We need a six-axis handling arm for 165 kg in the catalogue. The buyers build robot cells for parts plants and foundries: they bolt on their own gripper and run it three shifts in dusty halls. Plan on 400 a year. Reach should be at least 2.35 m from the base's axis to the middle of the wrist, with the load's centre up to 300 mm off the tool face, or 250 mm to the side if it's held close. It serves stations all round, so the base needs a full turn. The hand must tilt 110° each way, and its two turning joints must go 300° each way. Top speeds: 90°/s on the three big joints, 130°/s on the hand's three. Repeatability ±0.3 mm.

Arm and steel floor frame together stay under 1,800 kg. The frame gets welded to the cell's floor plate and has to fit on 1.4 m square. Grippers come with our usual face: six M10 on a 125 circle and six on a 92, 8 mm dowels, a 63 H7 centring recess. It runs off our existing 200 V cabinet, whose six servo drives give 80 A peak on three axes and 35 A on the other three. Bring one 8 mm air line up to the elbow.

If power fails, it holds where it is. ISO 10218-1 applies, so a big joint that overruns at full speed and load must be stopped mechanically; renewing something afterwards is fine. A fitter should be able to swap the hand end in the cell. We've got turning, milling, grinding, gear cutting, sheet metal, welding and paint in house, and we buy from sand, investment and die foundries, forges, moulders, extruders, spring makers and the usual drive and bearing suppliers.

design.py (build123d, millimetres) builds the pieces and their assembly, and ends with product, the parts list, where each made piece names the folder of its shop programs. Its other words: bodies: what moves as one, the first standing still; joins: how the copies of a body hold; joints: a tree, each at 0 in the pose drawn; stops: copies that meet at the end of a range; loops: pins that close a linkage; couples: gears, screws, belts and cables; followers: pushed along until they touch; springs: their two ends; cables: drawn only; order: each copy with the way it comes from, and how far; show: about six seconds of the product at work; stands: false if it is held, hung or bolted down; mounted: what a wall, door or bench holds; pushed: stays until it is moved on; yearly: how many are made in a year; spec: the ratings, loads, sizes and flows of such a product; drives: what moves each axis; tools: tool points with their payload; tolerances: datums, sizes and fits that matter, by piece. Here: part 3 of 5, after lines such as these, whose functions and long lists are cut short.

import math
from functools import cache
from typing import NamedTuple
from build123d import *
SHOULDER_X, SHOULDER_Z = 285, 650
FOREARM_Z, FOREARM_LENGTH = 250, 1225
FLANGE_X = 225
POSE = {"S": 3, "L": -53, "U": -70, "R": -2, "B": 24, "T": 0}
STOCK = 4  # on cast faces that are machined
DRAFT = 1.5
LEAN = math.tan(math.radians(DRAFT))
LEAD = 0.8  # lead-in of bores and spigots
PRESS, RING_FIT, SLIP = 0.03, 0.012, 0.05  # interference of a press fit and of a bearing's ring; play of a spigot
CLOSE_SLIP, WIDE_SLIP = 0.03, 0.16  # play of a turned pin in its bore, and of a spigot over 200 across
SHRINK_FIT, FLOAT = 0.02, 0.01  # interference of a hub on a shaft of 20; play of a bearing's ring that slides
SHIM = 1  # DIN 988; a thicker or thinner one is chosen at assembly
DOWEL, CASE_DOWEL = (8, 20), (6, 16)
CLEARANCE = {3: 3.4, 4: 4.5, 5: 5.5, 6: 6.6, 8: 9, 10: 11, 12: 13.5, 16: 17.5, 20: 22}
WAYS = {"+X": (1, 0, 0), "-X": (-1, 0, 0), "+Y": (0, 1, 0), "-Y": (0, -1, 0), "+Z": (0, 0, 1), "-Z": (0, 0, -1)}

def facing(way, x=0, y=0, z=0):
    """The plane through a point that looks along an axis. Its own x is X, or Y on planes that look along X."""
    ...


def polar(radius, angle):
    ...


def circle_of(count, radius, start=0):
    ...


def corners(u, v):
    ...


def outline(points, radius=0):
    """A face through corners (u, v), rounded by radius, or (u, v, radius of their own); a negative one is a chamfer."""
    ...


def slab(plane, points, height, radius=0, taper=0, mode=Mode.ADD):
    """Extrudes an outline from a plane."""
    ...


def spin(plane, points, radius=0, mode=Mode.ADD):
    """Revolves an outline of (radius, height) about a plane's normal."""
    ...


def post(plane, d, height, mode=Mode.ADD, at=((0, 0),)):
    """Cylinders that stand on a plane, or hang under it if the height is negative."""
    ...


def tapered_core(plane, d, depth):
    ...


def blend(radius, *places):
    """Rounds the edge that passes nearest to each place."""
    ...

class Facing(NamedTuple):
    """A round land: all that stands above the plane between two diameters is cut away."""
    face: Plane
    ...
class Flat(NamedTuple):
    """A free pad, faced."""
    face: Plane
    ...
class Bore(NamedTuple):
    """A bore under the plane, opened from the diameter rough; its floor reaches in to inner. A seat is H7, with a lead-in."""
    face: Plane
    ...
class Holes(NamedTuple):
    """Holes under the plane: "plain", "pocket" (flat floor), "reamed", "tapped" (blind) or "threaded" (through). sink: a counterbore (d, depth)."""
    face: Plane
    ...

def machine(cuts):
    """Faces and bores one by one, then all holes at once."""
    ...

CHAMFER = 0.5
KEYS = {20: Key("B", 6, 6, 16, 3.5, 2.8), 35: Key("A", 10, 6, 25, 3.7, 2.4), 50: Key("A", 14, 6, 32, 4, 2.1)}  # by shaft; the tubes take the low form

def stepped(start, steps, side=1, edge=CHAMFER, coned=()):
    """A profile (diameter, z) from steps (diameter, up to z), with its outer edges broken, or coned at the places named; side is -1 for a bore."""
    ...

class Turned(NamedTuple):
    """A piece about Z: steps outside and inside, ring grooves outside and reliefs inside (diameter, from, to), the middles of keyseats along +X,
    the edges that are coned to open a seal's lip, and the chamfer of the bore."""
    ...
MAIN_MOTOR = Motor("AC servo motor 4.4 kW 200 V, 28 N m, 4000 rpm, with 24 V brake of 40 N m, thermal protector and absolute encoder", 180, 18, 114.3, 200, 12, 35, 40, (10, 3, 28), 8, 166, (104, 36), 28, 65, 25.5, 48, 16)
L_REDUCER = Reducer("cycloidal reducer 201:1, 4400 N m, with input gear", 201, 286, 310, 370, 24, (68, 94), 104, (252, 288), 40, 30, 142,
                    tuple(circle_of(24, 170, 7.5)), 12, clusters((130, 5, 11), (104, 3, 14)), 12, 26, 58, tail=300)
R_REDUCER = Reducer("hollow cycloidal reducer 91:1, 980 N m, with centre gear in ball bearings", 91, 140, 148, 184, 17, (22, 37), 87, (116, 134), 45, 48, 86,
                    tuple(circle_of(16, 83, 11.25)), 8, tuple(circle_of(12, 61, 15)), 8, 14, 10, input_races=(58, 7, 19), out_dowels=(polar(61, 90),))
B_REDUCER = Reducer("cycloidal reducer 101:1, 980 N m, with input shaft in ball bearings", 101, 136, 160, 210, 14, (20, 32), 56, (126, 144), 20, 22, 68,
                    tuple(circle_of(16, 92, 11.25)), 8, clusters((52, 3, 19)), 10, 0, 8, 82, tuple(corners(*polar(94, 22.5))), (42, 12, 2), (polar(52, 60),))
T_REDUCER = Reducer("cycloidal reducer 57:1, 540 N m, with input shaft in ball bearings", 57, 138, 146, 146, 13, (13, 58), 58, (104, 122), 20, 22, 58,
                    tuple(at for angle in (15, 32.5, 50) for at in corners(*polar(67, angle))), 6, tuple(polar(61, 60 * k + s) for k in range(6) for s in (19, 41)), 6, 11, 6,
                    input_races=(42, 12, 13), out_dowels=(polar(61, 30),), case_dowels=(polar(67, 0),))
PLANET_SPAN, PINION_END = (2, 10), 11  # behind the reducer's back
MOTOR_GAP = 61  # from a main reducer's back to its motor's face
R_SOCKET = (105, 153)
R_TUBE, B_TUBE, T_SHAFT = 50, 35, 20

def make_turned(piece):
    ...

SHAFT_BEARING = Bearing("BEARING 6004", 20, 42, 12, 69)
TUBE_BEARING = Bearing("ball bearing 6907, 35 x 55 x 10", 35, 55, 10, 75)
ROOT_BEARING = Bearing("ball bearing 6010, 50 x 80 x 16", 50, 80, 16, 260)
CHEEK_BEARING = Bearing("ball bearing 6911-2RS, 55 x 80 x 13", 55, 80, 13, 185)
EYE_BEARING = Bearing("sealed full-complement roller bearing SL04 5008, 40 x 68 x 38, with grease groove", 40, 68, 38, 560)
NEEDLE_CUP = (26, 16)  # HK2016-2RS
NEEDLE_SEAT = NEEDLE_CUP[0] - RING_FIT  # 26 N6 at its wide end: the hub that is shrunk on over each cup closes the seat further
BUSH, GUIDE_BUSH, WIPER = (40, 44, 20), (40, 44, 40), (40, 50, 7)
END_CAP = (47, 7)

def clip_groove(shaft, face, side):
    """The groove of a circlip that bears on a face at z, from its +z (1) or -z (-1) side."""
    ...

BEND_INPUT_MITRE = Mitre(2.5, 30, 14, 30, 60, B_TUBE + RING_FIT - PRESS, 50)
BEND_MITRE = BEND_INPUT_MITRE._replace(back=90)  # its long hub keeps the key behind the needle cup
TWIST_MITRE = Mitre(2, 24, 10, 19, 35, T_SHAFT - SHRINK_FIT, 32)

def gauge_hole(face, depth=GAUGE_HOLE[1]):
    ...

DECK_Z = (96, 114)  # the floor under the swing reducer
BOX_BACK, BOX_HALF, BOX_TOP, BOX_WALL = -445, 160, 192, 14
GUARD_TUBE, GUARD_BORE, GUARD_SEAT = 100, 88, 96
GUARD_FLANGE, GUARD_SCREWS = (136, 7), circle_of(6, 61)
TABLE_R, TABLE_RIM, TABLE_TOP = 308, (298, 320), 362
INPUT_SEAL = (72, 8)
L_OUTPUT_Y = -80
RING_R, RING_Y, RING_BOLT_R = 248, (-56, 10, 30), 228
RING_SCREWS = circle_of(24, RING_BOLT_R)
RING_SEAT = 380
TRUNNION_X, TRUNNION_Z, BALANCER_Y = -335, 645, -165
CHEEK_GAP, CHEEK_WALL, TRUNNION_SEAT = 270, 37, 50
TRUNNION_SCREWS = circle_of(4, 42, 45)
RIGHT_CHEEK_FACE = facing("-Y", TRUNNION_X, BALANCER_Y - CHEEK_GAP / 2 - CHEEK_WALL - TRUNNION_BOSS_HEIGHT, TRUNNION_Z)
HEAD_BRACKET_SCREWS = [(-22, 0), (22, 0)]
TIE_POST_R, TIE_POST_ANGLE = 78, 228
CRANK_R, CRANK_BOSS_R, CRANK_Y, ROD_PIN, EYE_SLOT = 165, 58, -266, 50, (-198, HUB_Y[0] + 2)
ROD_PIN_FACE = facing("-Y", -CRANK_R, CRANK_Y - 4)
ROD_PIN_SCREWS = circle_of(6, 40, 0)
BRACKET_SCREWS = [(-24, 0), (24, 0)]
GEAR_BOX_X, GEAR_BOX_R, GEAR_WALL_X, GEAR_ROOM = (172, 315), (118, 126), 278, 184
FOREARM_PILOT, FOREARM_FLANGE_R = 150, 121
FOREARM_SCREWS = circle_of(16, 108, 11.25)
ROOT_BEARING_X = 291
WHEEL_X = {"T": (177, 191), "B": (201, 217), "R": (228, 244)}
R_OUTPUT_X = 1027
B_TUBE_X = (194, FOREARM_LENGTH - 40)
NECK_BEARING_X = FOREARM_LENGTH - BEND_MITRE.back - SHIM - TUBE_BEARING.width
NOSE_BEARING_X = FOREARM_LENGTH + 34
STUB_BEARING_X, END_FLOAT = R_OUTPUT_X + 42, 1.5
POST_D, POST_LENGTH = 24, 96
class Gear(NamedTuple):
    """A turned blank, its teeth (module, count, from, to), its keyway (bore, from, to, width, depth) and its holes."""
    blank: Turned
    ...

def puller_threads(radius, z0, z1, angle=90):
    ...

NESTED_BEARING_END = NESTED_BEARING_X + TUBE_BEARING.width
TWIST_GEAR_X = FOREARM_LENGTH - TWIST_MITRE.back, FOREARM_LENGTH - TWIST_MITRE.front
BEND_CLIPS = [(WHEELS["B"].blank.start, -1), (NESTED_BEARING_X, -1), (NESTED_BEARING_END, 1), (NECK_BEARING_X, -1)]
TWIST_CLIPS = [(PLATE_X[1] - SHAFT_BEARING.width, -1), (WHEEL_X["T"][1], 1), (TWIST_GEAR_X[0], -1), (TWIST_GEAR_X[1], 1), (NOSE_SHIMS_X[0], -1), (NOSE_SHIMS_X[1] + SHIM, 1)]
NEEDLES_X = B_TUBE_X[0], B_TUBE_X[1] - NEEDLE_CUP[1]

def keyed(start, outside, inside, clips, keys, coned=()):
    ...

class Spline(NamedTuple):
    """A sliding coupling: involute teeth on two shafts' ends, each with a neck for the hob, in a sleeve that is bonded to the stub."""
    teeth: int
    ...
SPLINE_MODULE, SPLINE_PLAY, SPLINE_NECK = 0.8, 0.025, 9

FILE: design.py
BEND_SPLINE, TWIST_SPLINE = Spline(36, 26.5, 15, 2, 42), Spline(18, 12, 20, 0.5, 21)
# Only the root bearing locates the roll tube: its front end floats in the centre gear. Its seals run on the thicker, hardened middle, and so pass clear of the keyseat.
ROLL_TRACK, INNER_SEAL = 55, (B_TUBE, 42, 4)
ROLL_TUBE_END, ROLL_TRACK_END = (R_OUTPUT_X - z - END_FLOAT for z in R_SOCKET)
ROLL_TUBE = Turned(NESTED_BEARING_END + 2.5, [(R_TUBE + RING_FIT, ROOT_BEARING_X + ROOT_BEARING.width), (ROLL_TRACK, ROLL_TRACK_END), (R_TUBE, ROLL_TUBE_END)],
                   [(B_TUBE + 3, ROLL_TUBE_END - INNER_SEAL[2] - 1), (INNER_SEAL[1], ROLL_TUBE_END)], keyseats=(273.5, ROLL_TUBE_END - 24), coned=[ROLL_TRACK_END])
# Each of the other four meets its seal with a cone, and no groove or keyseat passes a lip.
BEND_BORE, BEND_TUBE_END, TWIST_SHAFT_END = 23, *(spline.spans[0][0] - SPLINE_NECK for spline in (BEND_SPLINE, TWIST_SPLINE))
BEND_TUBE = keyed(B_TUBE_X[0], [(B_TUBE - FLOAT, BEND_TUBE_END), *BEND_SPLINE.shaft_end], [(NEEDLE_SEAT, NEEDLES_X[0] + NEEDLE_CUP[1]), (BEND_BORE, R_OUTPUT_X)],
                  BEND_CLIPS[:3], [NEEDLES_X[0] + NEEDLE_CUP[1] + 13.5], [BEND_TUBE_END])
BEND_STUB = keyed(BEND_SPLINE.spans[1][0], [*BEND_SPLINE.stub_end, (B_TUBE - FLOAT, NECK_BEARING_X), (B_TUBE + RING_FIT, B_TUBE_X[1])], [(BEND_BORE, NEEDLES_X[1]), (NEEDLE_SEAT, B_TUBE_X[1])],
                  BEND_CLIPS[3:], [NEEDLES_X[1] - 18], [BEND_SPLINE.stub_end[1][1]])
TWIST_SHAFT = keyed(TWIST_CLIPS[0][0] - 4, [(T_SHAFT, TWIST_SHAFT_END), *TWIST_SPLINE.shaft_end], None, TWIST_CLIPS[:2], [WHEEL_X["T"][1] - 9.5], [TWIST_SHAFT_END])
TWIST_STUB = keyed(TWIST_SPLINE.spans[1][0], [*TWIST_SPLINE.stub_end, (T_SHAFT, TWIST_CLIPS[-1][0] + 4)], None, TWIST_CLIPS[2:], [sum(TWIST_GEAR_X) / 2], [TWIST_SPLINE.stub_end[1][1]])


def make_roll_tube():
    return make_turned(ROLL_TUBE)


def make_bend_tube():
    return BEND_SPLINE.on(BEND_TUBE, 0)


def make_bend_stub():
    return BEND_SPLINE.on(BEND_STUB, 1)


def make_bend_sleeve():
    return BEND_SPLINE.build()


def make_twist_shaft():
    return TWIST_SPLINE.on(TWIST_SHAFT, 0)


def make_twist_stub():
    return TWIST_SPLINE.on(TWIST_STUB, 1)


def make_twist_sleeve():
    return TWIST_SPLINE.build()


# ---------------------------------------------------------------- forearm; z is the casing's X, y its Z
FOREARM_X = (ROOT_BEARING_X + ROOT_BEARING.width + 0.3, GEAR_BOX_X[1], GEAR_BOX_X[1] + 17, R_OUTPUT_X - R_REDUCER.flange_span[1])  # spigot, flange, tube, front
ROOT_R, TUBE_R, ROLL_DRUM_R, FOREARM_WALL = 86, 70, 92, 12
ROOT_END, TUBE_SPAN, ROLL_DRUM_START = 520, (560, 865), 888
ROLL_SEAT_DEPTH = R_REDUCER.length - R_REDUCER.flange_span[1] + 2
FOREARM_PAD = facing("+Y", 0, ROOT_R + 3, 398)
FOREARM_FRONT = facing("+Z", z=FOREARM_X[3])
FOREARM_LAND = facing("+Z", z=FOREARM_X[2])
# A lip seal in the spigot closes the motors' gear box, and one in a bulkhead the roll reducer's grease room
TUBE_SEAL = (ROLL_TRACK, 72, 8)
SPIGOT_BORE = TUBE_SEAL[1] - 2 * STOCK
BULKHEAD_X, SEAL_FLOORS_X = (852, 890), (FOREARM_X[0] + 12, 858)
PLANET_ROOM, FLANGE_LAND = 132, 2 * ROOT_R + 22

FOREARM_HOLES = {
    "flange screws": Holes(FOREARM_LAND, FOREARM_SCREWS, CLEARANCE[10], FOREARM_X[2] - FOREARM_X[1]),
    "reducer screws": Holes(FOREARM_FRONT, R_REDUCER.case_holes, 8, 23, "tapped"),
    "pad holes": Holes(FOREARM_PAD, corners(22, 35), 6, 7, "tapped"),
    "grease inlet": Holes(facing("+X", ROLL_DRUM_R, 0, 915), [(0, 0)], 10, ROLL_DRUM_R - PLANET_ROOM / 2 + 1, "threaded", fine=1),
    "roll gauge hole": gauge_hole(facing("+X", ROLL_DRUM_R, 0, FOREARM_X[3] - 14)),
}
FOREARM_SPIGOT = [(FOREARM_PILOT - 2 * LEAD, FOREARM_X[0]), (FOREARM_PILOT - SLIP, FOREARM_X[0] + LEAD), (FOREARM_PILOT - SLIP, FOREARM_X[1]), (2 * FOREARM_FLANGE_R + 2, FOREARM_X[1])]
ROOT_SEAL_SEAT = [(TUBE_SEAL[1] + 2 * LEAD, FOREARM_X[0]), (TUBE_SEAL[1], FOREARM_X[0] + LEAD), (TUBE_SEAL[1], SEAL_FLOORS_X[0])]
ROLL_SEAT = [(TUBE_SEAL[1], SEAL_FLOORS_X[1]), (TUBE_SEAL[1], BULKHEAD_X[1] - LEAD), (TUBE_SEAL[1] + 2 * LEAD, BULKHEAD_X[1]), (PLANET_ROOM, BULKHEAD_X[1]), (PLANET_ROOM, FOREARM_X[3] - ROLL_SEAT_DEPTH),
             (R_REDUCER.case, FOREARM_X[3] - ROLL_SEAT_DEPTH), (R_REDUCER.case, FOREARM_X[3] - LEAD), (R_REDUCER.case + 2 * LEAD, FOREARM_X[3])]

@cache
def forearm_casting():
    spigot, flange, tube, front = FOREARM_X
    seat, room, floor = R_REDUCER.case / 2 - STOCK, PLANET_ROOM / 2 - STOCK, front - ROLL_SEAT_DEPTH
    with BuildPart() as forearm:
        spin(Plane.XY, [(SPIGOT_BORE / 2, spigot - STOCK), (FOREARM_PILOT / 2 + STOCK, spigot - STOCK), (FOREARM_PILOT / 2 + STOCK, flange - STOCK), (FOREARM_FLANGE_R, flange - STOCK), (FOREARM_FLANGE_R, tube + STOCK),
                        (FLANGE_LAND / 2 + STOCK, tube + STOCK), (FLANGE_LAND / 2, tube), (ROOT_R, tube, 10),
                        (ROOT_R, ROOT_END, 50), (TUBE_R, TUBE_SPAN[0], 50), (TUBE_R, TUBE_SPAN[1], 12), (ROLL_DRUM_R, ROLL_DRUM_START, 12), (ROLL_DRUM_R, front + STOCK), (seat, front + STOCK), (seat, floor + STOCK),
                        (room, floor + STOCK), (room, BULKHEAD_X[1] + STOCK), (SPIGOT_BORE / 2, BULKHEAD_X[1] + STOCK), (SPIGOT_BORE / 2, BULKHEAD_X[0]), (TUBE_R - FOREARM_WALL, BULKHEAD_X[0], 12),
                        (TUBE_R - FOREARM_WALL, TUBE_SPAN[0] - 3), (ROOT_R - FOREARM_WALL, ROOT_END - 3), (ROOT_R - FOREARM_WALL, tube - 6, 10), (SPIGOT_BORE / 2, tube - 6)])
        slab(FOREARM_PAD, corners(36, 52), -14, 6)
        blend(2.5, (36, 78, FOREARM_PAD.origin.Z))
    return forearm.part


def make_forearm():
    with BuildPart() as forearm:
        add(forearm_casting())
        spin(Plane.XY, [(0, 0), (0, FOREARM_X[0]), *((d / 2, z) for d, z in FOREARM_SPIGOT), (FOREARM_SPIGOT[-1][0] / 2, 0)], mode=Mode.SUBTRACT)
        for bore in (ROOT_SEAL_SEAT, ROLL_SEAT):
            spin(Plane.XY, [(0, bore[0][1]), *((d / 2, z) for d, z in bore), (0, bore[-1][1])], mode=Mode.SUBTRACT)
        Facing(FOREARM_LAND, 2 * FOREARM_FLANGE_R + 2, FLANGE_LAND).cut()
        Facing(FOREARM_FRONT, 2 * ROLL_DRUM_R + 2).cut()
        machine(FOREARM_HOLES)
    return forearm.part


# ---------------------------------------------------------------- wrist base; its origin is the wrist's centre
WRIST_FACE_X = R_OUTPUT_X - FOREARM_LENGTH
WRIST_FLANGE = (74, WRIST_FACE_X - 4, WRIST_FACE_X + 20)  # radius, from, to
NECK_R, NECK_BORE, BODY_R, BODY_Y = 51, 48, 63, (-62, 68)
WAIST = [(-125, NECK_R + 2), (-64, 34, 8), (-30, 34)]  # the fork passes here at the ends of its travel
MITRE_ROOM, MITRE_ROOM_X = 80, -43
NOSE_SEAT, NOSE_SEAT_X, NOSE_END_X = 84, 42, 56
NECK_SEAL, NECK_SEAL_X = (B_TUBE, 55, 8), STUB_BEARING_X - FOREARM_LENGTH - 1  # parts the roll reducer's grease from the wrist's
CHEEK_SEAL = (CHEEK_BEARING.bore, CHEEK_BEARING.outer, 8)  # closes the wrist's grease room outside the cheek bearing
CHEEK_BEARING_Y = BODY_Y[1] - CHEEK_SEAL[2] - 1 - CHEEK_BEARING.width
ROLL_OUTLET = Plane(Rot(30, 0, 0) * facing("+Y", WRIST_FACE_X + 10, WRIST_FLANGE[0]).location)
WRIST_LAND = facing("+X", WRIST_FLANGE[2])
WRIST_FRONT = facing("+X", BODY_R + 2)
BEND_FACE, CHEEK_FACE = facing("-Y", y=BODY_Y[0]), facing("+Y", y=BODY_Y[1])

WRIST_CUTS = {
    "rear face": Facing(facing("-X", WRIST_FLANGE[1]), 2 * WRIST_FLANGE[0] + 6, NECK_BORE - 8),
    "carrier seat": Bore(facing("-X", WRIST_FLANGE[1]), R_REDUCER.carrier, WRIST_FACE_X - WRIST_FLANGE[1], R_REDUCER.carrier - 20, NECK_BORE - 8),
    "seal and bearing seat": Bore(facing("-X", WRIST_FACE_X), TUBE_BEARING.outer - RING_FIT, STUB_BEARING_X + TUBE_BEARING.width - R_OUTPUT_X, NECK_BORE),
    "carrier pin": Holes(facing("-X", WRIST_FACE_X), R_REDUCER.out_dowels, DOWEL[0], DOWEL[1] / 2, "reamed"),
    "screw land": Facing(WRIST_LAND, 2 * WRIST_FLANGE[0] + 2, 2 * NECK_R + 5),
    "nose plate seat": Bore(WRIST_FRONT, NOSE_SEAT, WRIST_FRONT.origin.X - NOSE_SEAT_X, MITRE_ROOM - 2 * STOCK, seat=False),
    "mitre room": Bore(facing("+X", NOSE_SEAT_X), MITRE_ROOM, NOSE_SEAT_X - MITRE_ROOM_X, MITRE_ROOM - 2 * STOCK, NECK_BORE - 8, False),
    "hub room": Bore(facing("+X", MITRE_ROOM_X), TUBE_BEARING.outer + 2, MITRE_ROOM_X + BEND_MITRE.back + SHIM, NECK_BORE, seat=False),
    "neck bearing seat": Bore(facing("+X", -BEND_MITRE.back - SHIM), TUBE_BEARING.outer - RING_FIT, TUBE_BEARING.width, NECK_BORE),
    "reducer face": Facing(BEND_FACE, 2 * BODY_R + 6, B_REDUCER.pilot - 16),
    "reducer pilot": Bore(BEND_FACE, B_REDUCER.pilot, 42, B_REDUCER.pilot - 2 * STOCK),
    "reducer screws": Holes(BEND_FACE, [(-u, v) for u, v in B_REDUCER.out_holes], 10, 16, "tapped"),
    "reducer pin": Holes(BEND_FACE, [(-u, -v) for u, v in B_REDUCER.out_dowels], DOWEL[0], DOWEL[1] / 2, "reamed"),
    "cheek face": Facing(CHEEK_FACE, 2 * BODY_R + 6, 60),
    "cheek bearing seat": Bore(CHEEK_FACE, CHEEK_BEARING.outer - RING_FIT, BODY_Y[1] - CHEEK_BEARING_Y, CHEEK_BEARING.outer - 2 * STOCK),
    "flange screws": Holes(WRIST_LAND, R_REDUCER.out_holes, CLEARANCE[8], WRIST_FLANGE[2] - WRIST_FACE_X),
    "roll grease outlet": Holes(ROLL_OUTLET, [(0, 0)], 10, 10, "tapped", fine=1),
    "roll grease way": Holes(ROLL_OUTLET, [(0, 0)], 6, WRIST_FLANGE[0] - NECK_SEAL[1] / 2 + 1),
    "roll gauge hole": gauge_hole(facing("+Y", WRIST_FACE_X + 10, WRIST_FLANGE[0])),
    "bend gauge hole": gauge_hole(facing("-Z", 0, BODY_Y[1] - 14, -BODY_R)),
}


@cache
def wrist_casting():
    radius, back, front = WRIST_FLANGE
    with BuildPart() as wrist:
        spin(facing("+X"), [(0, back - STOCK), (radius, back - STOCK), (radius, front + STOCK), (NECK_R + 5, front + STOCK), (NECK_R + 2.5, front), (NECK_R, front, 2), (NECK_R, -30), (0, -30)])
        for side in (1, -1):
            slab(facing("-Y", y=70), [(x, side * z, *r) for x, z, *r in (*WAIST, (WAIST[-1][0], 70), (WAIST[0][0], 70))], 140, mode=Mode.SUBTRACT)
        post(CHEEK_FACE.offset(STOCK), 2 * BODY_R, BODY_Y[0] - BODY_Y[1] - 2 * STOCK)
        # cored
        post(facing("+X", back - STOCK), NECK_BORE, -back, Mode.SUBTRACT)
        post(facing("+X", MITRE_ROOM_X + STOCK), MITRE_ROOM - 2 * STOCK, 2 * BODY_R, Mode.SUBTRACT)
        post(CHEEK_FACE.offset(STOCK), CHEEK_BEARING.outer - 2 * STOCK - 1, -BODY_Y[1], Mode.SUBTRACT)
        post(BEND_FACE.offset(STOCK), B_REDUCER.pilot - 2 * STOCK, -42 - STOCK, Mode.SUBTRACT)
    return wrist.part


def make_wrist_base():
    with BuildPart() as wrist:
        add(wrist_casting())
        machine(WRIST_CUTS)
    return wrist.part


# The nose plate closes the mitre room, and carries the twist shaft's nose bearing and the end cap
NOSE_X = NOSE_BEARING_X - FOREARM_LENGTH
NOSE_PLATE = Turned(NOSE_X - 4, [(54, NOSE_SEAT_X), (NOSE_SEAT + 2 * PRESS, NOSE_END_X - 8), (58, NOSE_END_X)], [(36, NOSE_X), (SHAFT_BEARING.outer - RING_FIT, NOSE_X + SHAFT_BEARING.width), (END_CAP[0], NOSE_END_X)])


def make_nose_plate():
    return make_turned(NOSE_PLATE)


# ---------------------------------------------------------------- fork, which tilts about the wrist's centre
FORK_FRONT_X, FORK_HALF, FORK_HEEL = 135, 67, (68, 22)
CUP_R, FORK_GAP = 106, (-64, 72)  # the fork parts on z = 0, where it comes nearest to the wrist base: 5 from a cast face, 4 from a machined one
FORK_STOCK, FORK_FILLET, FORK_CORE, FRONT_ROOM = 5, 5, 50, (60, 25)
FORK_PAD = (104, 60)  # from x, from y: metal round the adapter's screws, inside the cheeks
BEND_FLANGE_Y = BODY_Y[0] - B_REDUCER.flange_span[0], BODY_Y[0] - B_REDUCER.flange_span[1]
CHEEK_MODULE, CHEEK_TEETH = 2, 50
IDLER_X = CHEEK_MODULE * CHEEK_TEETH
CHEEK_R, CHEEK_ROOM_R, CHEEK_STEP_Y, CHEEK_RIM_Y, LID_THICKNESS = 68, 56, 85, 124, 5
CARTRIDGE_Y = (TWIST_MITRE.back + SHIM, FORK_GAP[1], 92, 102)  # nose, spigot, flange, top
CARTRIDGE_SEAT = 62
CARTRIDGE_D = (CHEEK_BEARING.bore - FLOAT, CARTRIDGE_SEAT - CLOSE_SLIP, 90)  # the nose slides in the cheek bearing: only the reducer locates the fork
CARTRIDGE_BOLT_R = 37
CARTRIDGE_SCREWS = circle_of(4, CARTRIDGE_BOLT_R, 45)
LID_SCREWS = [(x + u, v) for x, angles in ((0, (90, 150, 210, 270)), (IDLER_X, (-90, -30, 30, 90))) for u, v in (polar(61.5, a) for a in angles)]
ADAPTER = (84, FORK_HALF, 18)  # half width, half height, thickness
ADAPTER_SCREWS, ADAPTER_DOWELS = corners(73, 52), [(-76, -27), (-76, 27)]
FORK_FRONT = facing("+X", FORK_FRONT_X)
FORK_FLANGE = facing("-Y", y=BEND_FLANGE_Y[0])
FORK_RIM = facing("+Y", y=CHEEK_RIM_Y)

FORK_CUTS = {
    "reducer face": Facing(FORK_FLANGE, 2 * CUP_R + 4, B_REDUCER.case - 16, 2 * FORK_STOCK + 1),
    "reducer seat": Bore(FORK_FLANGE, B_REDUCER.case, BODY_Y[0] + STOCK - BEND_FLANGE_Y[0], B_REDUCER.case - 2 * STOCK, 2 * FORK_HEEL[0] - 8),
    "reducer screws": Holes(FORK_FLANGE, B_REDUCER.case_holes, 8, 15, "tapped"),
    "lid face": Flat(facing("+Y", IDLER_X / 2, CHEEK_RIM_Y), IDLER_X + 2 * CHEEK_R + 20, 2 * CHEEK_R + 20, FORK_STOCK + 1),
    "lid screws": Holes(FORK_RIM, LID_SCREWS, 5, 10, "tapped"),
    **{f"{place} cartridge {name}": feature for place, x in (("cross", 0), ("idler", IDLER_X)) for name, feature in (
        ("land", Facing(facing("+Y", x, CARTRIDGE_Y[2]), CARTRIDGE_D[2] + 4, 44)),
        ("seat", Bore(facing("+Y", x, CARTRIDGE_Y[2]), CARTRIDGE_SEAT, CARTRIDGE_Y[2] - CARTRIDGE_Y[1] + 1, FORK_CORE - 2)),
        ("screws", Holes(facing("+Y", x, CARTRIDGE_Y[2]), CARTRIDGE_SCREWS, 6, 14, "tapped")))},
    "idler room": Bore(facing("+Y", IDLER_X, CARTRIDGE_Y[1] - 1), CHEEK_BEARING.bore + 0.5, 60, FORK_CORE - 5, seat=False),
    "adapter relief": Flat(Plane((FORK_FRONT_X + STOCK, CHEEK_STEP_Y + 1 - 12, 0), x_dir=WAYS["+Z"], z_dir=WAYS["+X"]), 2 * FORK_HALF + 40, 24, IDLER_X + CHEEK_R - FORK_FRONT_X),
    "front face": Flat(facing("+X", FORK_FRONT_X, CHEEK_STEP_Y + 1 - 95), 190, 2 * FORK_HALF + 40, FORK_STOCK + 1),
    "adapter screws": Holes(FORK_FRONT, ADAPTER_SCREWS, 12, 20, "tapped"),
    "adapter dowels": Holes(FORK_FRONT, ADAPTER_DOWELS, DOWEL[0], DOWEL[1] / 2, "reamed"),
    "bend gauge hole": gauge_hole(facing("-Z", 0, (FORK_GAP[1] + CHEEK_STEP_Y) / 2, -CHEEK_R - 2)),
}


def cheek_outline(radius):
    """Round about the wrist's centre, and on tangents to the fork's front corners."""
    x, half = FORK_FRONT_X + FORK_STOCK + 1, FORK_HALF + 5
    touch = polar(radius, math.degrees(math.atan2(half, x) + math.acos(radius / math.hypot(x, half))))
    with BuildSketch() as cheek:
        with BuildLine():
            Polyline(touch, (x, half), (x, -half), (touch[0], -touch[1]))
            ThreePointArc((touch[0], -touch[1]), (-radius, 0), touch)
        make_face()
    return cheek.sketch


def gear_case_outline(radius):
    with BuildSketch() as case:
        SlotCenterPoint((IDLER_X / 2, 0), (IDLER_X, 0), 2 * radius)
    return case.sketch


def fork_wall(side_view, y0, y1, front=FORK_FRONT_X + FORK_STOCK):
    """A side view between two faces, with draft on these and on the front."""
    with BuildPart() as wall:
        for height in (CUP_R + 1, -CUP_R - 1):
            slab(Plane.XY, [(-2 * CUP_R, y0), (front, y0), (front, y1), (-2 * CUP_R, y1)], height, taper=DRAFT)
        extrude(facing("+Y", y=y0) * side_view, y1 - y0, dir=WAYS["+Y"], mode=Mode.INTERSECT)
    return wall.part


@cache
def fork_casting():
    x, (heel, heel_half), floor = FORK_FRONT_X + FORK_STOCK + 1, FORK_HEEL, CARTRIDGE_Y[2] + STOCK
    flank = [(heel + LEAN * heel_half, heel_half, 8), (x, FORK_HALF - 2)]
    with BuildPart() as fork:
        add(fork_wall(cheek_outline(CUP_R), BEND_FLANGE_Y[0] - FORK_STOCK, FORK_GAP[0]))
        add(fork_wall(outline([(heel, 0), *flank, *((u, -v, *r) for u, v, *r in flank[::-1])]), FORK_GAP[0] - 10, FORK_GAP[1] + 10))
        add(fork_wall(cheek_outline(CHEEK_R + 2), FORK_GAP[1], CHEEK_STEP_Y + 2))
        add(fork_wall(gear_case_outline(CHEEK_R), CHEEK_STEP_Y - 2, CHEEK_RIM_Y + FORK_STOCK, 2 * IDLER_X))
        fillet([edge for edge in edges() if heel - 1 < edge.center().X < x - 20 and abs(edge.center().Z) < FORK_HALF - 20 and min(abs(edge.center().Y - y) for y in FORK_GAP) < 2], FORK_FILLET)
        pad = [(FORK_PAD[0] + LEAN * FORK_HALF, FORK_HALF - 1, 6), (x, FORK_HALF - 1)]
        for span in ((FORK_GAP[0] - 10, -FORK_PAD[1]), (FORK_PAD[1], FORK_GAP[1] + 10)):
            add(fork_wall(outline([(FORK_PAD[0], 0), *pad, *((u, -v, *r) for u, v, *r in pad[::-1])]), *span))
        # cored
        extrude(FORK_RIM.offset(FORK_STOCK) * gear_case_outline(CHEEK_ROOM_R), floor - CHEEK_RIM_Y - FORK_STOCK, taper=DRAFT, mode=Mode.SUBTRACT)
        for at, depth in ((0, floor - FORK_GAP[1]), (IDLER_X, floor)):
            tapered_core(facing("+Y", at, floor), FORK_CORE, depth)
        tapered_core(FORK_FRONT.offset(FORK_STOCK), FRONT_ROOM[0], FRONT_ROOM[1] + FORK_STOCK)
        tapered_core(FORK_FLANGE.offset(FORK_STOCK), B_REDUCER.case - 2 * STOCK, BODY_Y[0] - BEND_FLANGE_Y[0] + FORK_STOCK)
    return fork.part


def make_fork():
    with BuildPart() as fork:
        add(fork_casting())
        machine(FORK_CUTS)
    return fork.part


LID_PORT = Holes(facing("+Z", z=LID_THICKNESS), [(IDLER_X / 2, 42)], 10, LID_THICKNESS, "threaded", fine=1)
LID_HOLES = Holes(LID_PORT.face, LID_SCREWS, CLEARANCE[5], LID_THICKNESS)


def make_gear_lid():
    with BuildPart() as lid:
        extrude(gear_case_outline(CHEEK_R), LID_THICKNESS)
        LID_HOLES.cut()
        LID_PORT.cut()
    return lid.part


# The bend reducer's cover stands on the reducer's flange.
CUP_HEIGHT, CUP_WALL, CUP_CROWN_R, CUP_GRIP = 44, 28, 80, 25
CUP_OUTSIDE = [(2 * CUP_R - 1, 0), (2 * CUP_R, 0.5), (2 * CUP_R, CUP_WALL - 2), (2 * CUP_R - 4, CUP_WALL), (2 * CUP_CROWN_R + 8, CUP_HEIGHT - 5), (2 * CUP_CROWN_R, CUP_HEIGHT)]
CUP_INSIDE = [(B_REDUCER.case + 2 * LEAD, 0), (B_REDUCER.case, LEAD), (B_REDUCER.case, 26), (132, 38), (0, 38)]
CUP_HOLES = {
    "screw head pockets": Holes(facing("-Z"), B_REDUCER.case_holes, 15, 9, "pocket"),
    "cover screw pockets": Holes(facing("+Z", z=CUP_HEIGHT), B_REDUCER.cover_holes, 10, CUP_HEIGHT - CUP_GRIP, "pocket"),
    "cover screws": Holes(facing("+Z", z=CUP_GRIP), B_REDUCER.cover_holes, CLEARANCE[5], CUP_GRIP),
    "grease port": Holes(facing("+Z", z=CUP_HEIGHT), [polar(73, 25)], 10, 15, "threaded", fine=1),
}


def make_bend_cover():
    with BuildPart() as cover:
        spin(Plane.XY, [(d / 2, z) for d, z in CUP_OUTSIDE + [(0, CUP_HEIGHT)] + CUP_INSIDE[::-1]])
        machine(CUP_HOLES)
    return cover.part


# Two like cartridges carry the twist drive across the bend axis
CARTRIDGE_BEARINGS = CARTRIDGE_Y[0], CARTRIDGE_Y[3] - SHAFT_BEARING.width
CARTRIDGE = Turned(CARTRIDGE_Y[0], list(zip(CARTRIDGE_D, CARTRIDGE_Y[1:])), [(SHAFT_BEARING.outer - RING_FIT, CARTRIDGE_Y[0] + SHAFT_BEARING.width), (36, CARTRIDGE_BEARINGS[1]), (SHAFT_BEARING.outer - RING_FIT, CARTRIDGE_Y[3])],
                   coned=[CARTRIDGE_Y[0]])
CARTRIDGE_HOLES = Holes(facing("+Z", z=CARTRIDGE_Y[3]), CARTRIDGE_SCREWS, CLEARANCE[6], CARTRIDGE_Y[3] - CARTRIDGE_Y[2], sink=(11, 6.5))
SPUR_Y = CARTRIDGE_Y[3] + SHIM, CARTRIDGE_Y[3] + SHIM + KEYS[T_SHAFT].length
# A key reaches the cartridge's screws through four holes in the gear, so cartridge, shaft and both gears come out together, and are shimmed on the bench.
CHEEK_ACCESS = Holes(facing("+Z", z=SPUR_Y[1]), circle_of(4, CARTRIDGE_BOLT_R, 27), 13, SPUR_Y[1] - SPUR_Y[0])
CHEEK_GEAR = Gear(Turned(SPUR_Y[0], [(CHEEK_MODULE * (CHEEK_TEETH + 2), SPUR_Y[1])], [(T_SHAFT - SHRINK_FIT, SPUR_Y[1])]), (CHEEK_MODULE, CHEEK_TEETH, *SPUR_Y), (T_SHAFT - SHRINK_FIT, *SPUR_Y, *KEYS[T_SHAFT].way),
                  {"access holes": CHEEK_ACCESS, **puller_threads(24, *SPUR_Y)})
CROSS_CLIPS = [(TWIST_MITRE.front, -1), (SPUR_Y[1], 1)]
CROSS_SHIMS_Y = TWIST_MITRE.back, CARTRIDGE_Y[3]  # one sets the mesh, the other the end play
CROSS_SHAFT = keyed(TWIST_MITRE.front - 4, [(T_SHAFT, SPUR_Y[1] + 4)], None, CROSS_CLIPS, ((TWIST_MITRE.front + TWIST_MITRE.back) / 2, sum(SPUR_Y) / 2))


def make_cartridge():
    with BuildPart() as cartridge:
        CARTRIDGE.turn()
        CARTRIDGE_HOLES.cut()
    return cartridge.part


def make_cheek_gear():
    return CHEEK_GEAR.build()


def make_cross_shaft():
    return make_turned(CROSS_SHAFT)


# The wrist reducers' own input shafts, in the reducers' frames.
T_OUTPUT_X = FLANGE_X - 20
BEND_GEAR_Z = BEND_INPUT_MITRE.front + BODY_Y[0], BEND_INPUT_MITRE.back + BODY_Y[0]
BEND_INPUT = Turned(BEND_GEAR_Z[0], [(B_TUBE + RING_FIT, BEND_GEAR_Z[1] + SHIM), (B_TUBE + 6, 1), (B_REDUCER.bore + 6, B_REDUCER.input_bearings[0]), (B_REDUCER.bore, B_REDUCER.length), (B_REDUCER.pinion, B_REDUCER.length + PINION_END)],
                    keyseats=[sum(BEND_GEAR_Z) / 2])
TWIST_GEAR_Z = T_OUTPUT_X - IDLER_X - TWIST_MITRE.back, T_OUTPUT_X - IDLER_X - TWIST_MITRE.front
TWIST_INPUT = keyed(T_REDUCER.nose, [(T_REDUCER.bore, T_REDUCER.length), (T_REDUCER.pinion, TWIST_GEAR_Z[0] - SHIM), (T_SHAFT, TWIST_GEAR_Z[1] + 4)], None, [(TWIST_GEAR_Z[1], 1)], [sum(TWIST_GEAR_Z) / 2])

# ---------------------------------------------------------------- twist adapter and tool flange; z is the fork's X
ADAPTER_TOP = facing("+Z", z=ADAPTER[2])
ADAPTER_SEAT = T_OUTPUT_X - T_REDUCER.length - FORK_FRONT_X
ADAPTER_CUTS = {
    "opening": Bore(ADAPTER_TOP, 98, ADAPTER[2] + 1, inner=0, seat=False),
    "reducer seat": Bore(ADAPTER_TOP, T_REDUCER.case, ADAPTER[2] - ADAPTER_SEAT, 98, 90),
    "carrier relief": Bore(facing("+Z", z=ADAPTER_SEAT), T_REDUCER.races[0] + 10, 2, 98, 90, False),  # only the case seats; the carrier and its bearing's ring turn clear
    "corner screws": Holes(ADAPTER_TOP, ADAPTER_SCREWS, CLEARANCE[12], ADAPTER[2]),
    "dowels": Holes(facing("-Z"), ADAPTER_DOWELS, DOWEL[0], DOWEL[1] / 2 + 0.5, "reamed"),
    "reducer pin": Holes(facing("+Z", z=ADAPTER_SEAT), T_REDUCER.case_dowels, CASE_DOWEL[0], CASE_DOWEL[1] / 2, "reamed"),
    "twist gauge hole": gauge_hole(facing("-Y", 0, -ADAPTER[1], ADAPTER_SEAT / 2)),
    "reducer screws": Holes(facing("-Z"), T_REDUCER.case_holes, CLEARANCE[6], ADAPTER_SEAT, sink=(11, 6.5)),
}
ADAPTER_OUTLINE, ADAPTER_CORNER = corners(*ADAPTER[:2]), 8


def make_twist_adapter():
    with BuildPart() as adapter:
        slab(Plane.XY, ADAPTER_OUTLINE, ADAPTER[2], ADAPTER_CORNER)
        machine(ADAPTER_CUTS)
    return adapter.part


# The tool face is the maker's own: six M10 on 125 and six on 92, dowel holes of 8 H7 and a recess of 63 H7. Tools to ISO 9409-1 need an adapter plate.
FLANGE_D, FLANGE_RECESS, FLANGE_LIP = 150, (63, 8), 3
FLANGE_THICKNESS = FLANGE_X - T_OUTPUT_X
TOOL_FLANGE = Turned(-FLANGE_LIP, [(FLANGE_D, FLANGE_THICKNESS)])
FLANGE_BACK = [(T_REDUCER.carrier + 2 * CHAMFER, -FLANGE_LIP), (T_REDUCER.carrier, CHAMFER - FLANGE_LIP), (T_REDUCER.carrier, 0), (50, 0), (50, 2), (0, 2)]
FLANGE_FRONT = [(0, FLANGE_THICKNESS - FLANGE_RECESS[1]), (FLANGE_RECESS[0], FLANGE_THICKNESS - FLANGE_RECESS[1]), (FLANGE_RECESS[0], FLANGE_THICKNESS - LEAD), (FLANGE_RECESS[0] + 2 * LEAD, FLANGE_THICKNESS)]
TOOL_FACE = facing("+Z", z=FLANGE_THICKNESS)
FLANGE_HOLES = {
    "tool threads": Holes(TOOL_FACE, circle_of(6, 62.5) + circle_of(6, 46), 10, FLANGE_THICKNESS, "threaded"),
    "tool dowels": Holes(TOOL_FACE, circle_of(2, 62.5, 90) + circle_of(2, 46, 90), 8, 10, "reamed"),
    "carrier screws": Holes(TOOL_FACE, T_REDUCER.out_holes, CLEARANCE[6], FLANGE_THICKNESS, sink=(11, 10)),
    "carrier pin": Holes(facing("-Z"), T_REDUCER.out_dowels, DOWEL[0], DOWEL[1] / 2, "reamed"),
    "twist gauge hole": gauge_hole(facing("-Y", 0, -FLANGE_D / 2, 4), 6),
    "grease ports": Holes(TOOL_FACE.offset(-FLANGE_RECESS[1]), circle_of(2, 12, 20), 10, FLANGE_THICKNESS - FLANGE_RECESS[1] - 2, "threaded", fine=1),
}


def make_tool_flange():
    with BuildPart() as flange:
        spin(Plane.XY, [(d / 2, z) for d, z in stepped(TOOL_FLANGE.start, TOOL_FLANGE.outside) + FLANGE_FRONT[::-1] + FLANGE_BACK[::-1]])
        machine(FLANGE_HOLES)
    return flange.part


# ---------------------------------------------------------------- shoulder motor base; z is the head's Y, from the ring's face
MOTOR_BASE_FLANGE, MOTOR_BASE_LAND = 14, facing("+Z", z=12)
L_MOTOR_Y = L_OUTPUT_Y + L_REDUCER.length + MOTOR_GAP
MOTOR_BASE_FACE = facing("+Z", z=L_MOTOR_Y - RING_Y[2])
# The base centres on the reducer's own tail, and both its pilots are ground in one holding: the input gear stands within 0.05 of the reducer's axis.
MOTOR_BASE_PILOT = facing("-Z", z=L_OUTPUT_Y + L_REDUCER.flange_span[1] + 2 - RING_Y[2])
MOTOR_BASE_CUTS = {
    "flange face": Facing(facing("-Z"), 2 * RING_R + 6, RING_SEAT - 24),
    "pilot end": Facing(MOTOR_BASE_PILOT, L_REDUCER.tail + 24, L_REDUCER.tail - 16),
    "reducer pilot": Bore(MOTOR_BASE_PILOT, L_REDUCER.tail, 14, L_REDUCER.tail - 2 * STOCK),
    "motor face": Facing(MOTOR_BASE_FACE, 2 * 134, 56),
    "motor seat": Bore(MOTOR_BASE_FACE, MAIN_MOTOR.spigot, 6, 64, 56),
    "motor seal seat": Bore(MOTOR_BASE_FACE.offset(-6), INPUT_SEAL[0], INPUT_SEAL[1] + 4, 64, 56),
    "motor screws": Holes(MOTOR_BASE_FACE, MAIN_MOTOR.holes, 12, 24, "tapped"),
    "flange screw lands": Facing(MOTOR_BASE_LAND, 24, at=RING_SCREWS),
    "flange screws": Holes(MOTOR_BASE_LAND, RING_SCREWS, CLEARANCE[12], MOTOR_BASE_LAND.origin.Z),
    "grease port": Holes(MOTOR_BASE_FACE, [(0, -112)], 10, 44, "threaded", fine=1),
}


@cache
def motor_base_casting():
    top, pilot, end = MOTOR_BASE_FACE.origin.Z + STOCK, L_REDUCER.tail / 2, MOTOR_BASE_PILOT.origin.Z - STOCK
    with BuildPart() as base:
        spin(Plane.XY, [(32, top), (128, top, 3), (131, 22, 12), (196, 22, 8), (206, MOTOR_BASE_FLANGE, 8), (RING_R, MOTOR_BASE_FLANGE, 2), (RING_R + 0.4, -STOCK), (RING_SEAT / 2 - 6, -STOCK),
                        (RING_SEAT / 2 - 8, 6, 4), (pilot + 7.5, 6, 4), (pilot + 6.5, end), (pilot - STOCK, end), (pilot - STOCK - 1, 9, 5), (120, 10, 10), (40, 26, 6), (32, 26)])
    return base.part


def make_motor_base():
    with BuildPart() as base:
        add(motor_base_casting())
        machine(MOTOR_BASE_CUTS)
    return base.part


# The guard's flange, screwed on its O-ring, is the floor of the swing's grease room.
CABLE_GUARD = Turned(DECK_Z[0], [(GUARD_SEAT - 2 * SLIP, DECK_Z[1]), (GUARD_FLANGE[0], DECK_Z[1] + GUARD_FLANGE[1]), (GUARD_TUBE, TABLE_TOP + 8)], [(GUARD_BORE, TABLE_TOP + 8)], coned=[TABLE_TOP + 8])
GUARD_HOLES = Holes(facing("+Z", z=DECK_Z[1] + GUARD_FLANGE[1]), GUARD_SCREWS, CLEARANCE[6], GUARD_FLANGE[1])


def make_cable_guard():
    with BuildPart() as guard:
        CABLE_GUARD.turn()
        GUARD_HOLES.cut()
    return guard.part


def make_grommet():
    """Its collar lies on the guard's end, z = 0."""
    r = GUARD_BORE / 2
    with BuildPart() as grommet:
        spin(Plane.XY, [(r, -12), (r, 0), (r + 3.5, 0), (r + 3.5, 4, 2), (r - 4, 4, 4), (r - 4, -12, 2)])
    return grommet.part


# ---------------------------------------------------------------- spring balancer
# Weight and full payload ask 8.3 kN m of the shoulder at full lean. The springs pull 18 kN with the arm upright and 32 kN at full lean.
# They leave the drive 3.6 kN m at most (near 26 degrees), or 4.1 with the load's centre 300 off the flange; it is rated 4.4, and has 11 at its peak.
CASE_BACK, CASE_FRONT = 285, 285  # from the trunnions
CASE_R, CASE_ROOM_R, CASE_RIM_R, CASE_HOLE, CASE_FLOOR = 114, 106, 126, 70, 12
CAP_PILOT, CAP_SPIGOT, CAP_THICKNESS = 216, 6, 25
BOSS_Y = CASE_ROOM_R + 2 + BUSH[2]  # the trunnions' bushes and pins end outside the room
CAP_SCREWS, CASE_COVER_SCREWS = circle_of(12, 117, 15), circle_of(4, 48, 45)
CASE_MOUTH, CASE_END = facing("+Z", z=CASE_FRONT), facing("-Z", z=-CASE_BACK)
ROD_CHROME = 0.02
GUIDE_CLOSURE = 0.05  # the guide's press fit in the cap closes the front bush by so much
ROD_D, ROD_THREAD = GUIDE_BUSH[0] - GUIDE_CLOSURE - SLIP - 2 * ROD_CHROME, 24
DISC_Z, DISC_D, DISC_THICKNESS = -708, 196, 16  # from the rod's pin
DISC_HUB, NUT_SEAT = 30, 5  # from the springs' seat
EYE_R, EYE_WIDTH, EYE_SHANK, EYE_LENGTH = 46, EYE_BEARING.width, 40, 95
# wire, outer diameter, active coils, free length. The inner spring is wound left-handed; neither is slender enough to buckle.
# Both are hot-coiled from 51CrV4 bar, hardened, shot-peened and preset, for a range of 350 MPa under a top of 850 and 700; at full lean their coils keep the gaps of EN 13906-1.
SPRINGS = {"outer": (24, 198, 11, 770), "inner": (18, 140, 15.5, 650)}
# Cap and disc centre each spring on a pilot of its own, 7 clear of the case and 5 of each other; the inner one sits on top of the outer one's pilot.
SPRING_PILOTS, PILOT_HEIGHT = {"outer": 147, "inner": 102}, 10
SPRING_SEATS = {"outer": 0, "inner": PILOT_HEIGHT}
PIN_REACH = (SHOULDER_X - TRUNNION_X - polar(CRANK_R, POSE["L"])[0], SHOULDER_Z - TRUNNION_Z + polar(CRANK_R, POSE["L"])[1])
ROD_OUT = math.hypot(*PIN_REACH)
SPRING_FITTED = {name: CASE_FRONT - CAP_SPIGOT - ROD_OUT - DISC_Z - 2 * seat for name, seat in SPRING_SEATS.items()}

BALANCER_CUTS = {
    "cap face": Facing(CASE_MOUTH, 2 * CASE_RIM_R + 6, 2 * CASE_ROOM_R - 8),
    "cap seat": Bore(CASE_MOUTH, CAP_PILOT, CAP_SPIGOT + 1, 2 * CASE_ROOM_R),
    "cap screws": Holes(CASE_MOUTH, CAP_SCREWS, 8, 18, "tapped"),
    "cover screws": Holes(CASE_END, CASE_COVER_SCREWS, 6, CASE_FLOOR, "threaded"),
    **{f"{side} trunnion {name}": feature for side, face in (("right", facing("-Y", y=-BOSS_Y)), ("left", facing("+Y", y=BOSS_Y))) for name, feature in (
        ("face", Facing(face, 98, 28)), ("seat", Bore(face, BUSH[1], BOSS_Y - CASE_ROOM_R + 4, BUSH[1] - 2 * STOCK)))},
}


@cache
def balancer_casting():
    end, mouth = -CASE_BACK, CASE_FRONT + STOCK
    with BuildPart() as case:
        spin(Plane.XY, [(0, end), (CASE_R, end, 30), (CASE_R, CASE_FRONT - 58, 20), (CASE_RIM_R, CASE_FRONT - 40, 10), (CASE_RIM_R, mouth), (0, mouth)])
        post(facing("+Y", y=BOSS_Y + STOCK), 90, -2 * (BOSS_Y + STOCK))
        spin(Plane.XY, [(0, end), (CASE_HOLE / 2, end), (CASE_HOLE / 2, end + CASE_FLOOR), (CASE_ROOM_R, end + CASE_FLOOR, 18), (CASE_ROOM_R, mouth), (0, mouth)], mode=Mode.SUBTRACT)
        post(facing("+Y", y=BOSS_Y + STOCK), BUSH[1] - 2 * STOCK, -2 * (BOSS_Y + STOCK), Mode.SUBTRACT)
    return case.part


def make_balancer_case():
    with BuildPart() as case:
        add(balancer_casting())
        machine(BALANCER_CUTS)
    return case.part


# The rod runs in two bushes at the ends of a tube that is pressed into the cap, behind a wiper; the tube carries the weight of disc and springs.
GUIDE_D, GUIDE_SEAT, GUIDE_END = 60, 56, -280
CAP_INSIDE = -CAP_SPIGOT - 2 * PILOT_HEIGHT
GUIDE_BUSHES_Z = GUIDE_END, CAP_THICKNESS - WIPER[2] - GUIDE_BUSH[2]
ROD_GUIDE = Turned(GUIDE_END, [(GUIDE_D, CAP_INSIDE), (GUIDE_SEAT + 2 * PRESS, CAP_THICKNESS)],
                   [(GUIDE_BUSH[1], GUIDE_END + GUIDE_BUSH[2]), (GUIDE_BUSH[0] + 2, GUIDE_BUSHES_Z[1]), (GUIDE_BUSH[1], CAP_THICKNESS - WIPER[2]), (WIPER[1], CAP_THICKNESS)])
BALANCER_CAP = Turned(CAP_INSIDE, [(SPRING_PILOTS["inner"], CAP_INSIDE + PILOT_HEIGHT), (SPRING_PILOTS["outer"], -CAP_SPIGOT), (CAP_PILOT - WIDE_SLIP, 0), (2 * CASE_RIM_R, CAP_THICKNESS)], [(GUIDE_SEAT, CAP_THICKNESS)])

CAP_HOLES = Holes(facing("+Z", z=CAP_THICKNESS), CAP_SCREWS, CLEARANCE[8], CAP_THICKNESS)
SPRING_DISC = Turned(-DISC_THICKNESS, [(DISC_D - 36, 8 - DISC_THICKNESS), (DISC_D, 0), (SPRING_PILOTS["outer"], PILOT_HEIGHT), (SPRING_PILOTS["inner"], DISC_HUB)], [(56, NUT_SEAT), (ROD_THREAD + 0.5, DISC_HUB)])
ROD_ENDS = DISC_Z + NUT_SEAT - 28, DISC_Z + DISC_HUB, -EYE_LENGTH, 40 - EYE_LENGTH
ROD_THREADS = (ROD_ENDS[0], ROD_ENDS[1] - 12), (ROD_ENDS[2] + 6, ROD_ENDS[3])
SPRING_ROD = Turned(ROD_ENDS[0], [(ROD_THREAD, ROD_ENDS[1]), (ROD_D, ROD_ENDS[2]), (ROD_THREAD, ROD_ENDS[3])], grooves=[(19.5, ROD_ENDS[2], ROD_ENDS[2] + 6)], coned=[ROD_ENDS[2]])
EYE_HALF = [(EYE_R, EYE_R, EYE_R - 1), (-19, EYE_R, 44), (-EYE_R + 3, EYE_SHANK / 2, 20), (-EYE_LENGTH, EYE_SHANK / 2, 0)]
EYE_OUTLINE = EYE_HALF + [(x, -y, r) for x, y, r in EYE_HALF[::-1]]
EYE_CUTS = {
    "bearing seat": Bore(facing("+Z", z=EYE_WIDTH / 2), EYE_BEARING.outer - PRESS, EYE_WIDTH + 1, inner=0),
    "rod thread": Holes(facing("-X", -EYE_LENGTH), [(0, 0)], ROD_THREAD, 45, "tapped"),
    "grease port": Holes(facing("+Y", y=EYE_R), [(0, 0)], 10, EYE_R - EYE_BEARING.outer / 2 + 1, "threaded", fine=1),
}
COVER_D, COVER_THICKNESS = 116, 3
COVER_HOLES = Holes(facing("+Z", z=COVER_THICKNESS), CASE_COVER_SCREWS, CLEARANCE[6], COVER_THICKNESS)


# A pin's z = 0 is its flange's underside. The trunnions' journals are hardened and ground; a circlip keeps the eye's bearing on the crank pin.
TRUNNION_SHOULDER = RIGHT_CHEEK_FACE.origin.Y - BALANCER_Y + BOSS_Y + 0.2
TRUNNION_PIN = Turned(TRUNNION_SHOULDER - BUSH[2], [(BUSH[0] - SLIP, TRUNNION_SHOULDER), (TRUNNION_SEAT - CLOSE_SLIP, 0), (110, 12)])
CRANK_SHOULDER = ROD_PIN_FACE.origin.Y + 2 - BALANCER_Y + EYE_WIDTH / 2
CRANK_CLIP = (CRANK_SHOULDER - EYE_WIDTH, -1)
CRANK_PIN = Turned(CRANK_CLIP[0] - 6, [(EYE_BEARING.bore - FLOAT, CRANK_SHOULDER), (ROD_PIN - CLOSE_SLIP, 0), (104, 12)], grooves=[clip_groove(EYE_BEARING.bore, *CRANK_CLIP)])
TRUNNION_HOLES = Holes(facing("+Z", z=12), TRUNNION_SCREWS, CLEARANCE[8], 12)
CRANK_PIN_HOLES = Holes(facing("+Z", z=12), ROD_PIN_SCREWS, CLEARANCE[8], 12)


def make_drilled(piece, holes):
    with BuildPart() as part:
        piece.turn()
        holes.cut()
    return part.part


def make_balancer_cap():
    return make_drilled(BALANCER_CAP, CAP_HOLES)


def make_trunnion_pin():
    return make_drilled(TRUNNION_PIN, TRUNNION_HOLES)


def make_crank_pin():
    return make_drilled(CRANK_PIN, CRANK_PIN_HOLES)


def make_spring_disc():
    return make_turned(SPRING_DISC)


def make_spring_rod():
    return make_turned(SPRING_ROD)


def make_rod_guide():
    return make_turned(ROD_GUIDE)


def make_wiper():
    rod, outer, width = (size / k for size, k in zip(WIPER, (2, 2, 1)))
    with BuildPart() as wiper:
        spin(Plane.XY, [(rod + 1, 0), (outer, 0), (outer, width), (rod + 3, width), (rod + 1.5, width + 3), (rod - 0.6, width + 3), (rod - 0.6, width + 1), (rod + 1, width - 2)])
    return wiper.part


def make_rod_eye():
    with BuildPart() as eye:
        slab(Plane.XY.offset(-EYE_WIDTH / 2), EYE_OUTLINE, EYE_WIDTH)
        machine(EYE_CUTS)
    return eye.part


def make_balancer_cover():
    with BuildPart() as cover:
        post(Plane.XY, COVER_D, COVER_THICKNESS)
        COVER_HOLES.cut()
    return cover.part


def coil_spring(name):
    wire, outer, *_ = SPRINGS[name]
    with BuildPart() as spring:
        post(Plane.XY, outer, SPRING_FITTED[name])
        post(Plane.XY, outer - 2 * wire, SPRING_FITTED[name], Mode.SUBTRACT)
    return spring.part


def make_outer_spring():
    return coil_spring("outer")


def make_inner_spring():
    return coil_spring("inner")


# ---------------------------------------------------------------- harness brackets
SHEET, BEND_R = 6, 8
HARNESS, CLAMP_BORE = 46, 44  # the clamps squeeze the sleeve
CLAMP_SCREWS = [(-34, 0), (34, 0)]
CLAMP_STRAP = (2, 25)


class Bracket(NamedTuple):
    """Sheet whose first leg lies on z = 0 and ends at x = legs[0]. Bends are positive upward, with the inner radius BEND_R.
    holes: (leg, x, y, diameter, whether threaded); plate: an outline that takes the first leg's place."""
    width: float
    legs: list
    bends: list
    holes: list
    plate: list = None

    def leg(self, k):
        frame = Location()
        for length, angle in zip(self.legs[:k], self.bends):
            pivot = SHEET + BEND_R if angle > 0 else -BEND_R
            frame = frame * Pos(length, 0, pivot) * Rot(0, -angle, 0) * Pos(0, 0, -pivot)
        return frame

    def drilled(self):
        return {f"hole {n}": Holes(Plane(self.leg(k) * Pos(0, 0, SHEET)), [(x, y)], d, SHEET, "threaded" if thread else "plain") for n, (k, x, y, d, thread) in enumerate(self.holes)}

    def build(self):
        half = self.width / 2
        with BuildPart() as bracket:
            for k, length in enumerate(self.legs):
                tip = 8 * (k == len(self.bends))
                strip = [(0, -half, 8 * (k == 0)), (length, -half, tip), (length, half, tip), (0, half, 8 * (k == 0))]
                slab(Plane(self.leg(k)), self.plate if self.plate and k == 0 else strip, SHEET)
            for k, angle in enumerate(self.bends):
                end = self.leg(k) * Pos(self.legs[k], 0, 0)
                pivot = Plane(end * Pos(0, 0, SHEET + BEND_R if angle > 0 else -BEND_R))
                revolve(end * Face(Wire.make_polygon([(0, y, z + SHEET / 2) for y, z in corners(half, SHEET / 2)])), Axis(pivot.origin, pivot.y_dir * (-angle / abs(angle))), abs(angle))
            machine(self.drilled())
        return bracket.part


def foot_holes(x, y=0):
    return [(0, x, y + v, CLEARANCE[8], False) for v, _ in BRACKET_SCREWS]


FOOT_HOLE_X = 20
LOWER_CLAMP_X, UPPER_CLAMP_X, GUARD_CLAMP_X, HEAD_CLAMP_X = 22, 78, 70, 26
LOWER_BRACKET = Bracket(96, [36, 33, 44], [70, -70], foot_holes(FOOT_HOLE_X) + [(2, LOWER_CLAMP_X, y, 6, True) for y, _ in CLAMP_SCREWS])
UPPER_BRACKET = Bracket(96, [38, 51, 100], [32, -32], foot_holes(FOOT_HOLE_X) + [(2, UPPER_CLAMP_X, y, 6, True) for y, _ in CLAMP_SCREWS])
ELBOW_GUARD = Bracket(86, [40, 122, 188, 88], [90, 23, 67], foot_holes(FOOT_HOLE_X) + [(3, GUARD_CLAMP_X, y, 6, True) for y, _ in CLAMP_SCREWS])
GUARD_GUSSET, GUARD_GUSSET_CORNER, GUARD_GUSSET_THICKNESS = [(4, 8), (54, 8), (54, 138), (26, 204), (-12, 90)], 6, 4  # on the guard's top edge: x, z of the guard
GUARD_GUSSET_HOLE = Holes(facing("+Z", z=GUARD_GUSSET_THICKNESS), [(20, 70)], 14, GUARD_GUSSET_THICKNESS)
HEAD_TAB = (-116, 250)  # from the bracket's screws: up to the bend, and forward to the tab's middle
HEAD_BRACKET_OUTLINE = [(48, 40, 8), (-32, 40, 8), (-24, -35, 8), (-62, -59, 8), (-84, -117, 8), (-146, -114, 8), (-152, -48 - HEAD_TAB[1], 8), (HEAD_TAB[0], -48 - HEAD_TAB[1]), (HEAD_TAB[0], 48 - HEAD_TAB[1]),
                        (HEAD_TAB[0] - 6, 48 - HEAD_TAB[1]), (HEAD_TAB[0] - 6, 56 - HEAD_TAB[1]), (-80, 56 - HEAD_TAB[1], 8), (-40, -172, 8), (30, -172, 8), (14, -55, 8)]
HEAD_BRACKET = Bracket(96, [HEAD_TAB[0], 46], [-90], [(0, 0, HEAD_TAB[1] + x, CLEARANCE[8], False) for x, _ in HEAD_BRACKET_SCREWS] + [(1, HEAD_CLAMP_X, y, 6, True) for y, _ in CLAMP_SCREWS],
                       [(x, y + HEAD_TAB[1], *r) for x, y, *r in HEAD_BRACKET_OUTLINE])


def make_lower_bracket():
    return LOWER_BRACKET.build()


def make_upper_bracket():
    return UPPER_BRACKET.build()


def make_elbow_guard():
    return ELBOW_GUARD.build()


def make_guard_gusset():
    with BuildPart() as gusset:
        slab(Plane.XY, GUARD_GUSSET, GUARD_GUSSET_THICKNESS, GUARD_GUSSET_CORNER)
        GUARD_GUSSET_HOLE.cut()
    return gusset.part


def make_head_bracket():
    return HEAD_BRACKET.build()


def make_saddle_clamp():
    """The harness runs along y."""
    thick, width = CLAMP_STRAP
    r, reach = CLAMP_BORE / 2, CLAMP_SCREWS[1][0] + 8
    with BuildPart() as clamp:
        slab(facing("-Y", y=width / 2), [(reach, 0), (reach, thick), (r + thick, thick, 1), (r + thick, 2 * r + thick, r + thick), (-r - thick, 2 * r + thick, r + thick), (-r - thick, thick, 1), (-reach, thick), (-reach, 0),
                                         (-r, 0, 3), (-r, 2 * r, r), (r, 2 * r, r), (r, 0, 3)], width)
        post(Plane.XY, CLEARANCE[6], thick, Mode.SUBTRACT, CLAMP_SCREWS)
    return clamp.part


TIE_BAND, TIED_BUNDLE = (1.6, 9), 78  # thickness, width; the leads' diameter over the swing axis


def make_cable_tie():
    """Round the leads, and crossed round the post that stands on +x."""
    thick, width = TIE_BAND
    with BuildPart() as tie:
        with BuildSketch():
            Rectangle(TIE_POST_R, 2 * thick, align=(Align.MIN, Align.CENTER))
            for x, d in ((0, TIED_BUNDLE), (TIE_POST_R, POST_D)):
                with Locations((x, 0)):
                    Circle(d / 2 + thick)
                    Circle(d / 2, mode=Mode.SUBTRACT)
        extrude(amount=width)
    return tie.part


# ---------------------------------------------------------------- connector plate and battery board, behind the base
CONNECTOR_PLATE = (2 * BOX_HALF - 10, 176)
SOCKET_BACK = 22


class Socket(NamedTuple):
    """A heavy-duty connector in its bulkhead housing."""
    at: tuple
    flange: tuple
    cutout: tuple
    screws: tuple


# Sizes 48B and 16B: the power cable doesn't fit the encoders' socket.
SOCKETS = {"2BC": Socket((-48, -20), (165, 90), (120, 82), tuple(corners(74, 35))), "1BC": Socket((-48, 48), (113, 43), (86, 35), tuple(corners(51.5, 16)))}
BOARD, BOARD_AT, BOARD_STAND = (76, 70), (78, 16), 10
BOARD_THICKNESS, BOARD_HOLE, BOARD_OUTLET = 1.6, 3.2, (-28, 0)
CELLS_X, CELL_PEGS = (1, 20), [(6, 23.2), (-6, -23.2)]  # two AA holders
BOARD_SCREWS = corners(BOARD[0] / 2 - 4, BOARD[1] / 2 - 4)
STANDOFF_D = 4.2
AIR_AT, EARTH_AT = (100, -48), (56, -48)
PLATE_TOP = facing("+Z", z=SHEET)
